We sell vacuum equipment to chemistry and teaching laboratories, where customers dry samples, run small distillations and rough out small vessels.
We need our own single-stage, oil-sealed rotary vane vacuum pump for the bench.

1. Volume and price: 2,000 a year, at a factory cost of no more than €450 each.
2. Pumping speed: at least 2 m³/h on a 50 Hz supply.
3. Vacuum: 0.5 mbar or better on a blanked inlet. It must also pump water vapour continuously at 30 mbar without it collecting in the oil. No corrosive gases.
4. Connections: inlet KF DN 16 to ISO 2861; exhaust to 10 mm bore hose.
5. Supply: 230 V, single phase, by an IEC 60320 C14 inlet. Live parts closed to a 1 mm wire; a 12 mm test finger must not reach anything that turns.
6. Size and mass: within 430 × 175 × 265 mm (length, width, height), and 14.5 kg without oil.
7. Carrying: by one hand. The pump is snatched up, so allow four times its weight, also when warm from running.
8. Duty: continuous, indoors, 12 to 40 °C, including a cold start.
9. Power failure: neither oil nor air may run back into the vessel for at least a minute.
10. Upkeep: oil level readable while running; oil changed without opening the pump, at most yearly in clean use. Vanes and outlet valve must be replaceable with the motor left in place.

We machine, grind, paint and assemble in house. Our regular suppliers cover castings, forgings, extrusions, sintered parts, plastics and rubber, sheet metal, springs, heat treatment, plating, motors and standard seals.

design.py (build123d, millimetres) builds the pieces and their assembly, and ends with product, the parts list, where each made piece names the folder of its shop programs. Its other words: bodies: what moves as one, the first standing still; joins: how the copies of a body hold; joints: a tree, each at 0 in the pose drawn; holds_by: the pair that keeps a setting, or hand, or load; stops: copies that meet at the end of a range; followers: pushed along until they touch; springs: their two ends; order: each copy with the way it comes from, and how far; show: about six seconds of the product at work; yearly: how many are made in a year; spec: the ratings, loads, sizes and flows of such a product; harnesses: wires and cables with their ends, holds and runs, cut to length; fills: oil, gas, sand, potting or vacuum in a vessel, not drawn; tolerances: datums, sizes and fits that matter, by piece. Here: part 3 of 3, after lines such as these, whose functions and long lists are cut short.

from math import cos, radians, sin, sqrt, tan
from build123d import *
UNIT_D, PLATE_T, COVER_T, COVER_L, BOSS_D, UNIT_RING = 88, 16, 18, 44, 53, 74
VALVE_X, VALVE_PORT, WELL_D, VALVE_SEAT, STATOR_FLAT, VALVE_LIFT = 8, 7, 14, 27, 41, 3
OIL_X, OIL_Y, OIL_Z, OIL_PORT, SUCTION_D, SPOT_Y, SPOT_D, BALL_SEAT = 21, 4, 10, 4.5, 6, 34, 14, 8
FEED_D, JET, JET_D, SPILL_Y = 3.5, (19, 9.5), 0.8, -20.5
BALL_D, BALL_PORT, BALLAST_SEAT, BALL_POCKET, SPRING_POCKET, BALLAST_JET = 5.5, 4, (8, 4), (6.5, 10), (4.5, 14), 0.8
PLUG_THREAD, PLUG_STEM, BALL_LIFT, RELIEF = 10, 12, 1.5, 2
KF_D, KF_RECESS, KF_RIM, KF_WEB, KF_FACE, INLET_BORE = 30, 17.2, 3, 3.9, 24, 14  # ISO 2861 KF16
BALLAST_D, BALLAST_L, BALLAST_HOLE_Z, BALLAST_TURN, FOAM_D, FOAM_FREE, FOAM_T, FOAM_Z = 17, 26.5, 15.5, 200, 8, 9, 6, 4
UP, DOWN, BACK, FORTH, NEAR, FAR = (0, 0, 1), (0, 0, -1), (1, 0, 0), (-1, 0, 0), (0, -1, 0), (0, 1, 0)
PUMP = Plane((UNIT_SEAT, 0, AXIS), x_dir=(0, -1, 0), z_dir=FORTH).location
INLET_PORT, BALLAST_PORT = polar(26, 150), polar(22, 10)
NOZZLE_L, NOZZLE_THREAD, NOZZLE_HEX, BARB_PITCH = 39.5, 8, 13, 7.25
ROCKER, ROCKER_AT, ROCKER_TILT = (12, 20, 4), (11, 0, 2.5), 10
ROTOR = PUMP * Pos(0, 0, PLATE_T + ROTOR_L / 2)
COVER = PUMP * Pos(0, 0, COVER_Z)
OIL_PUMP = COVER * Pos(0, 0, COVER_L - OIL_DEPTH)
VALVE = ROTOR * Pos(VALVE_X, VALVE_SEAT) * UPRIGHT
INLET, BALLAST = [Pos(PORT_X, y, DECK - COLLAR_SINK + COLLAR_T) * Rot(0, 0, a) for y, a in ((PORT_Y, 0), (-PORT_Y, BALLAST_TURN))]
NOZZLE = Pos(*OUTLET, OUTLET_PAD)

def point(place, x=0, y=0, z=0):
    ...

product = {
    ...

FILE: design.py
    "spec": {
        "size": [390, 156, 240], "grams": 13100, "volts": 230, "watts": 180, "rpm": 1440, "ip": 40, "mbar": 0.3, "range_c": [12, 40],
        "mates": [["Inlet flange-1", "KF16 flange", point(INLET, z=KF_FACE), UP]],
        "vacuum": ["Inlet flange-1", "Centre housing-1", "Bearing plate-1", "Stator-1", "Bearing cover-1"],
        "wetted": ["Inlet flange-1", "Strainer-1", "Centre housing-1", "Bearing plate-1", "Stator-1", "Bearing cover-1", "Rotor-1", "Vane-1",
                   "Vane-2", "Vane spring-1", "Valve cap-1", "Valve spring-1", "Oil separator-1", "Oil case-1", "Sight glass-1", "Window plate-1",
                   "Window gasket-1", "Case seal-1", "Outlet nozzle-1"],
        "meets": ["air", "water vapour", "mineral oil"],
        "loads": [{"on": "Handle-1", "newtons": 130, "way": UP, "at": [0, 0, 222]}, {"joint": "rotor", "newton_metres": 1.2},
                  {"in": "Oil case-1", "bar": 0.1}],
        "flows": [
            {"of": "air", "bar": -1, "in": point(INLET, z=KF_FACE - 1), "out": point(ROTOR, *INLET_PORT, -4), "bore": 8},
            {"of": "air", "bar": 0.1, "in": point(VALVE, z=-5), "out": point(NOZZLE, z=NOZZLE_L - 1),
             "open": {"outlet valve": VALVE_LIFT}, "shut": {"outlet valve": 0}, "bore": 6},
            {"of": "air", "bar": 1, "in": point(BALLAST, -12, 0, BALLAST_HOLE_Z), "out": point(PUMP, *BALLAST_PORT, PLATE_T - 1),
             "open": {"ballast": 180, "ballast valve": BALL_LIFT}, "shut": {"ballast": 0, "ballast valve": 0}, "bore": BALLAST_JET},
            {"of": "mineral oil", "bar": 2, "in": point(COVER, OIL_X, OIL_Y, COVER_T), "out": point(COVER, *JET, 3),
             "open": {"retention valve": BALL_LIFT}, "shut": {"retention valve": 0}, "bore": JET_D},
            {"of": "mineral oil", "bar": 0.5, "in": point(ROTOR, z=-6), "out": point(COVER, OIL_X, SPILL_Y, COVER_T - 1),
             "open": {"relief valve": BALL_LIFT}, "shut": {"relief valve": 0}, "bore": 2},
            {"of": "mineral oil", "bar": -0.4, "in": point(COVER, -OIL_X, 1 - SPOT_Y, OIL_Z), "out": point(OIL_PUMP, -OIL_X, OIL_Y), "bore": 4},
        ],
    },
    "fills": [{"in": "Oil case-1", "of": "mineral oil", "litres": 0.8}],
    "show": [
        {"move": {"ballast": 180, "switch": 2 * ROCKER_TILT}, "seconds": 1},
        {"move": {"rotor": 360, "outlet valve": 2, "retention valve": 1, "relief valve": 1, "ballast valve": 1}, "seconds": 1, "steady": True},
        {"move": {"rotor": 1080}, "seconds": 2, "steady": True},
        {"move": {"rotor": 1440, "switch": 0, "outlet valve": 0, "retention valve": 0, "relief valve": 0, "ballast valve": 0}, "seconds": 1, "steady": True},
        {"move": {"ballast": 0}, "seconds": 1},
    ],
}
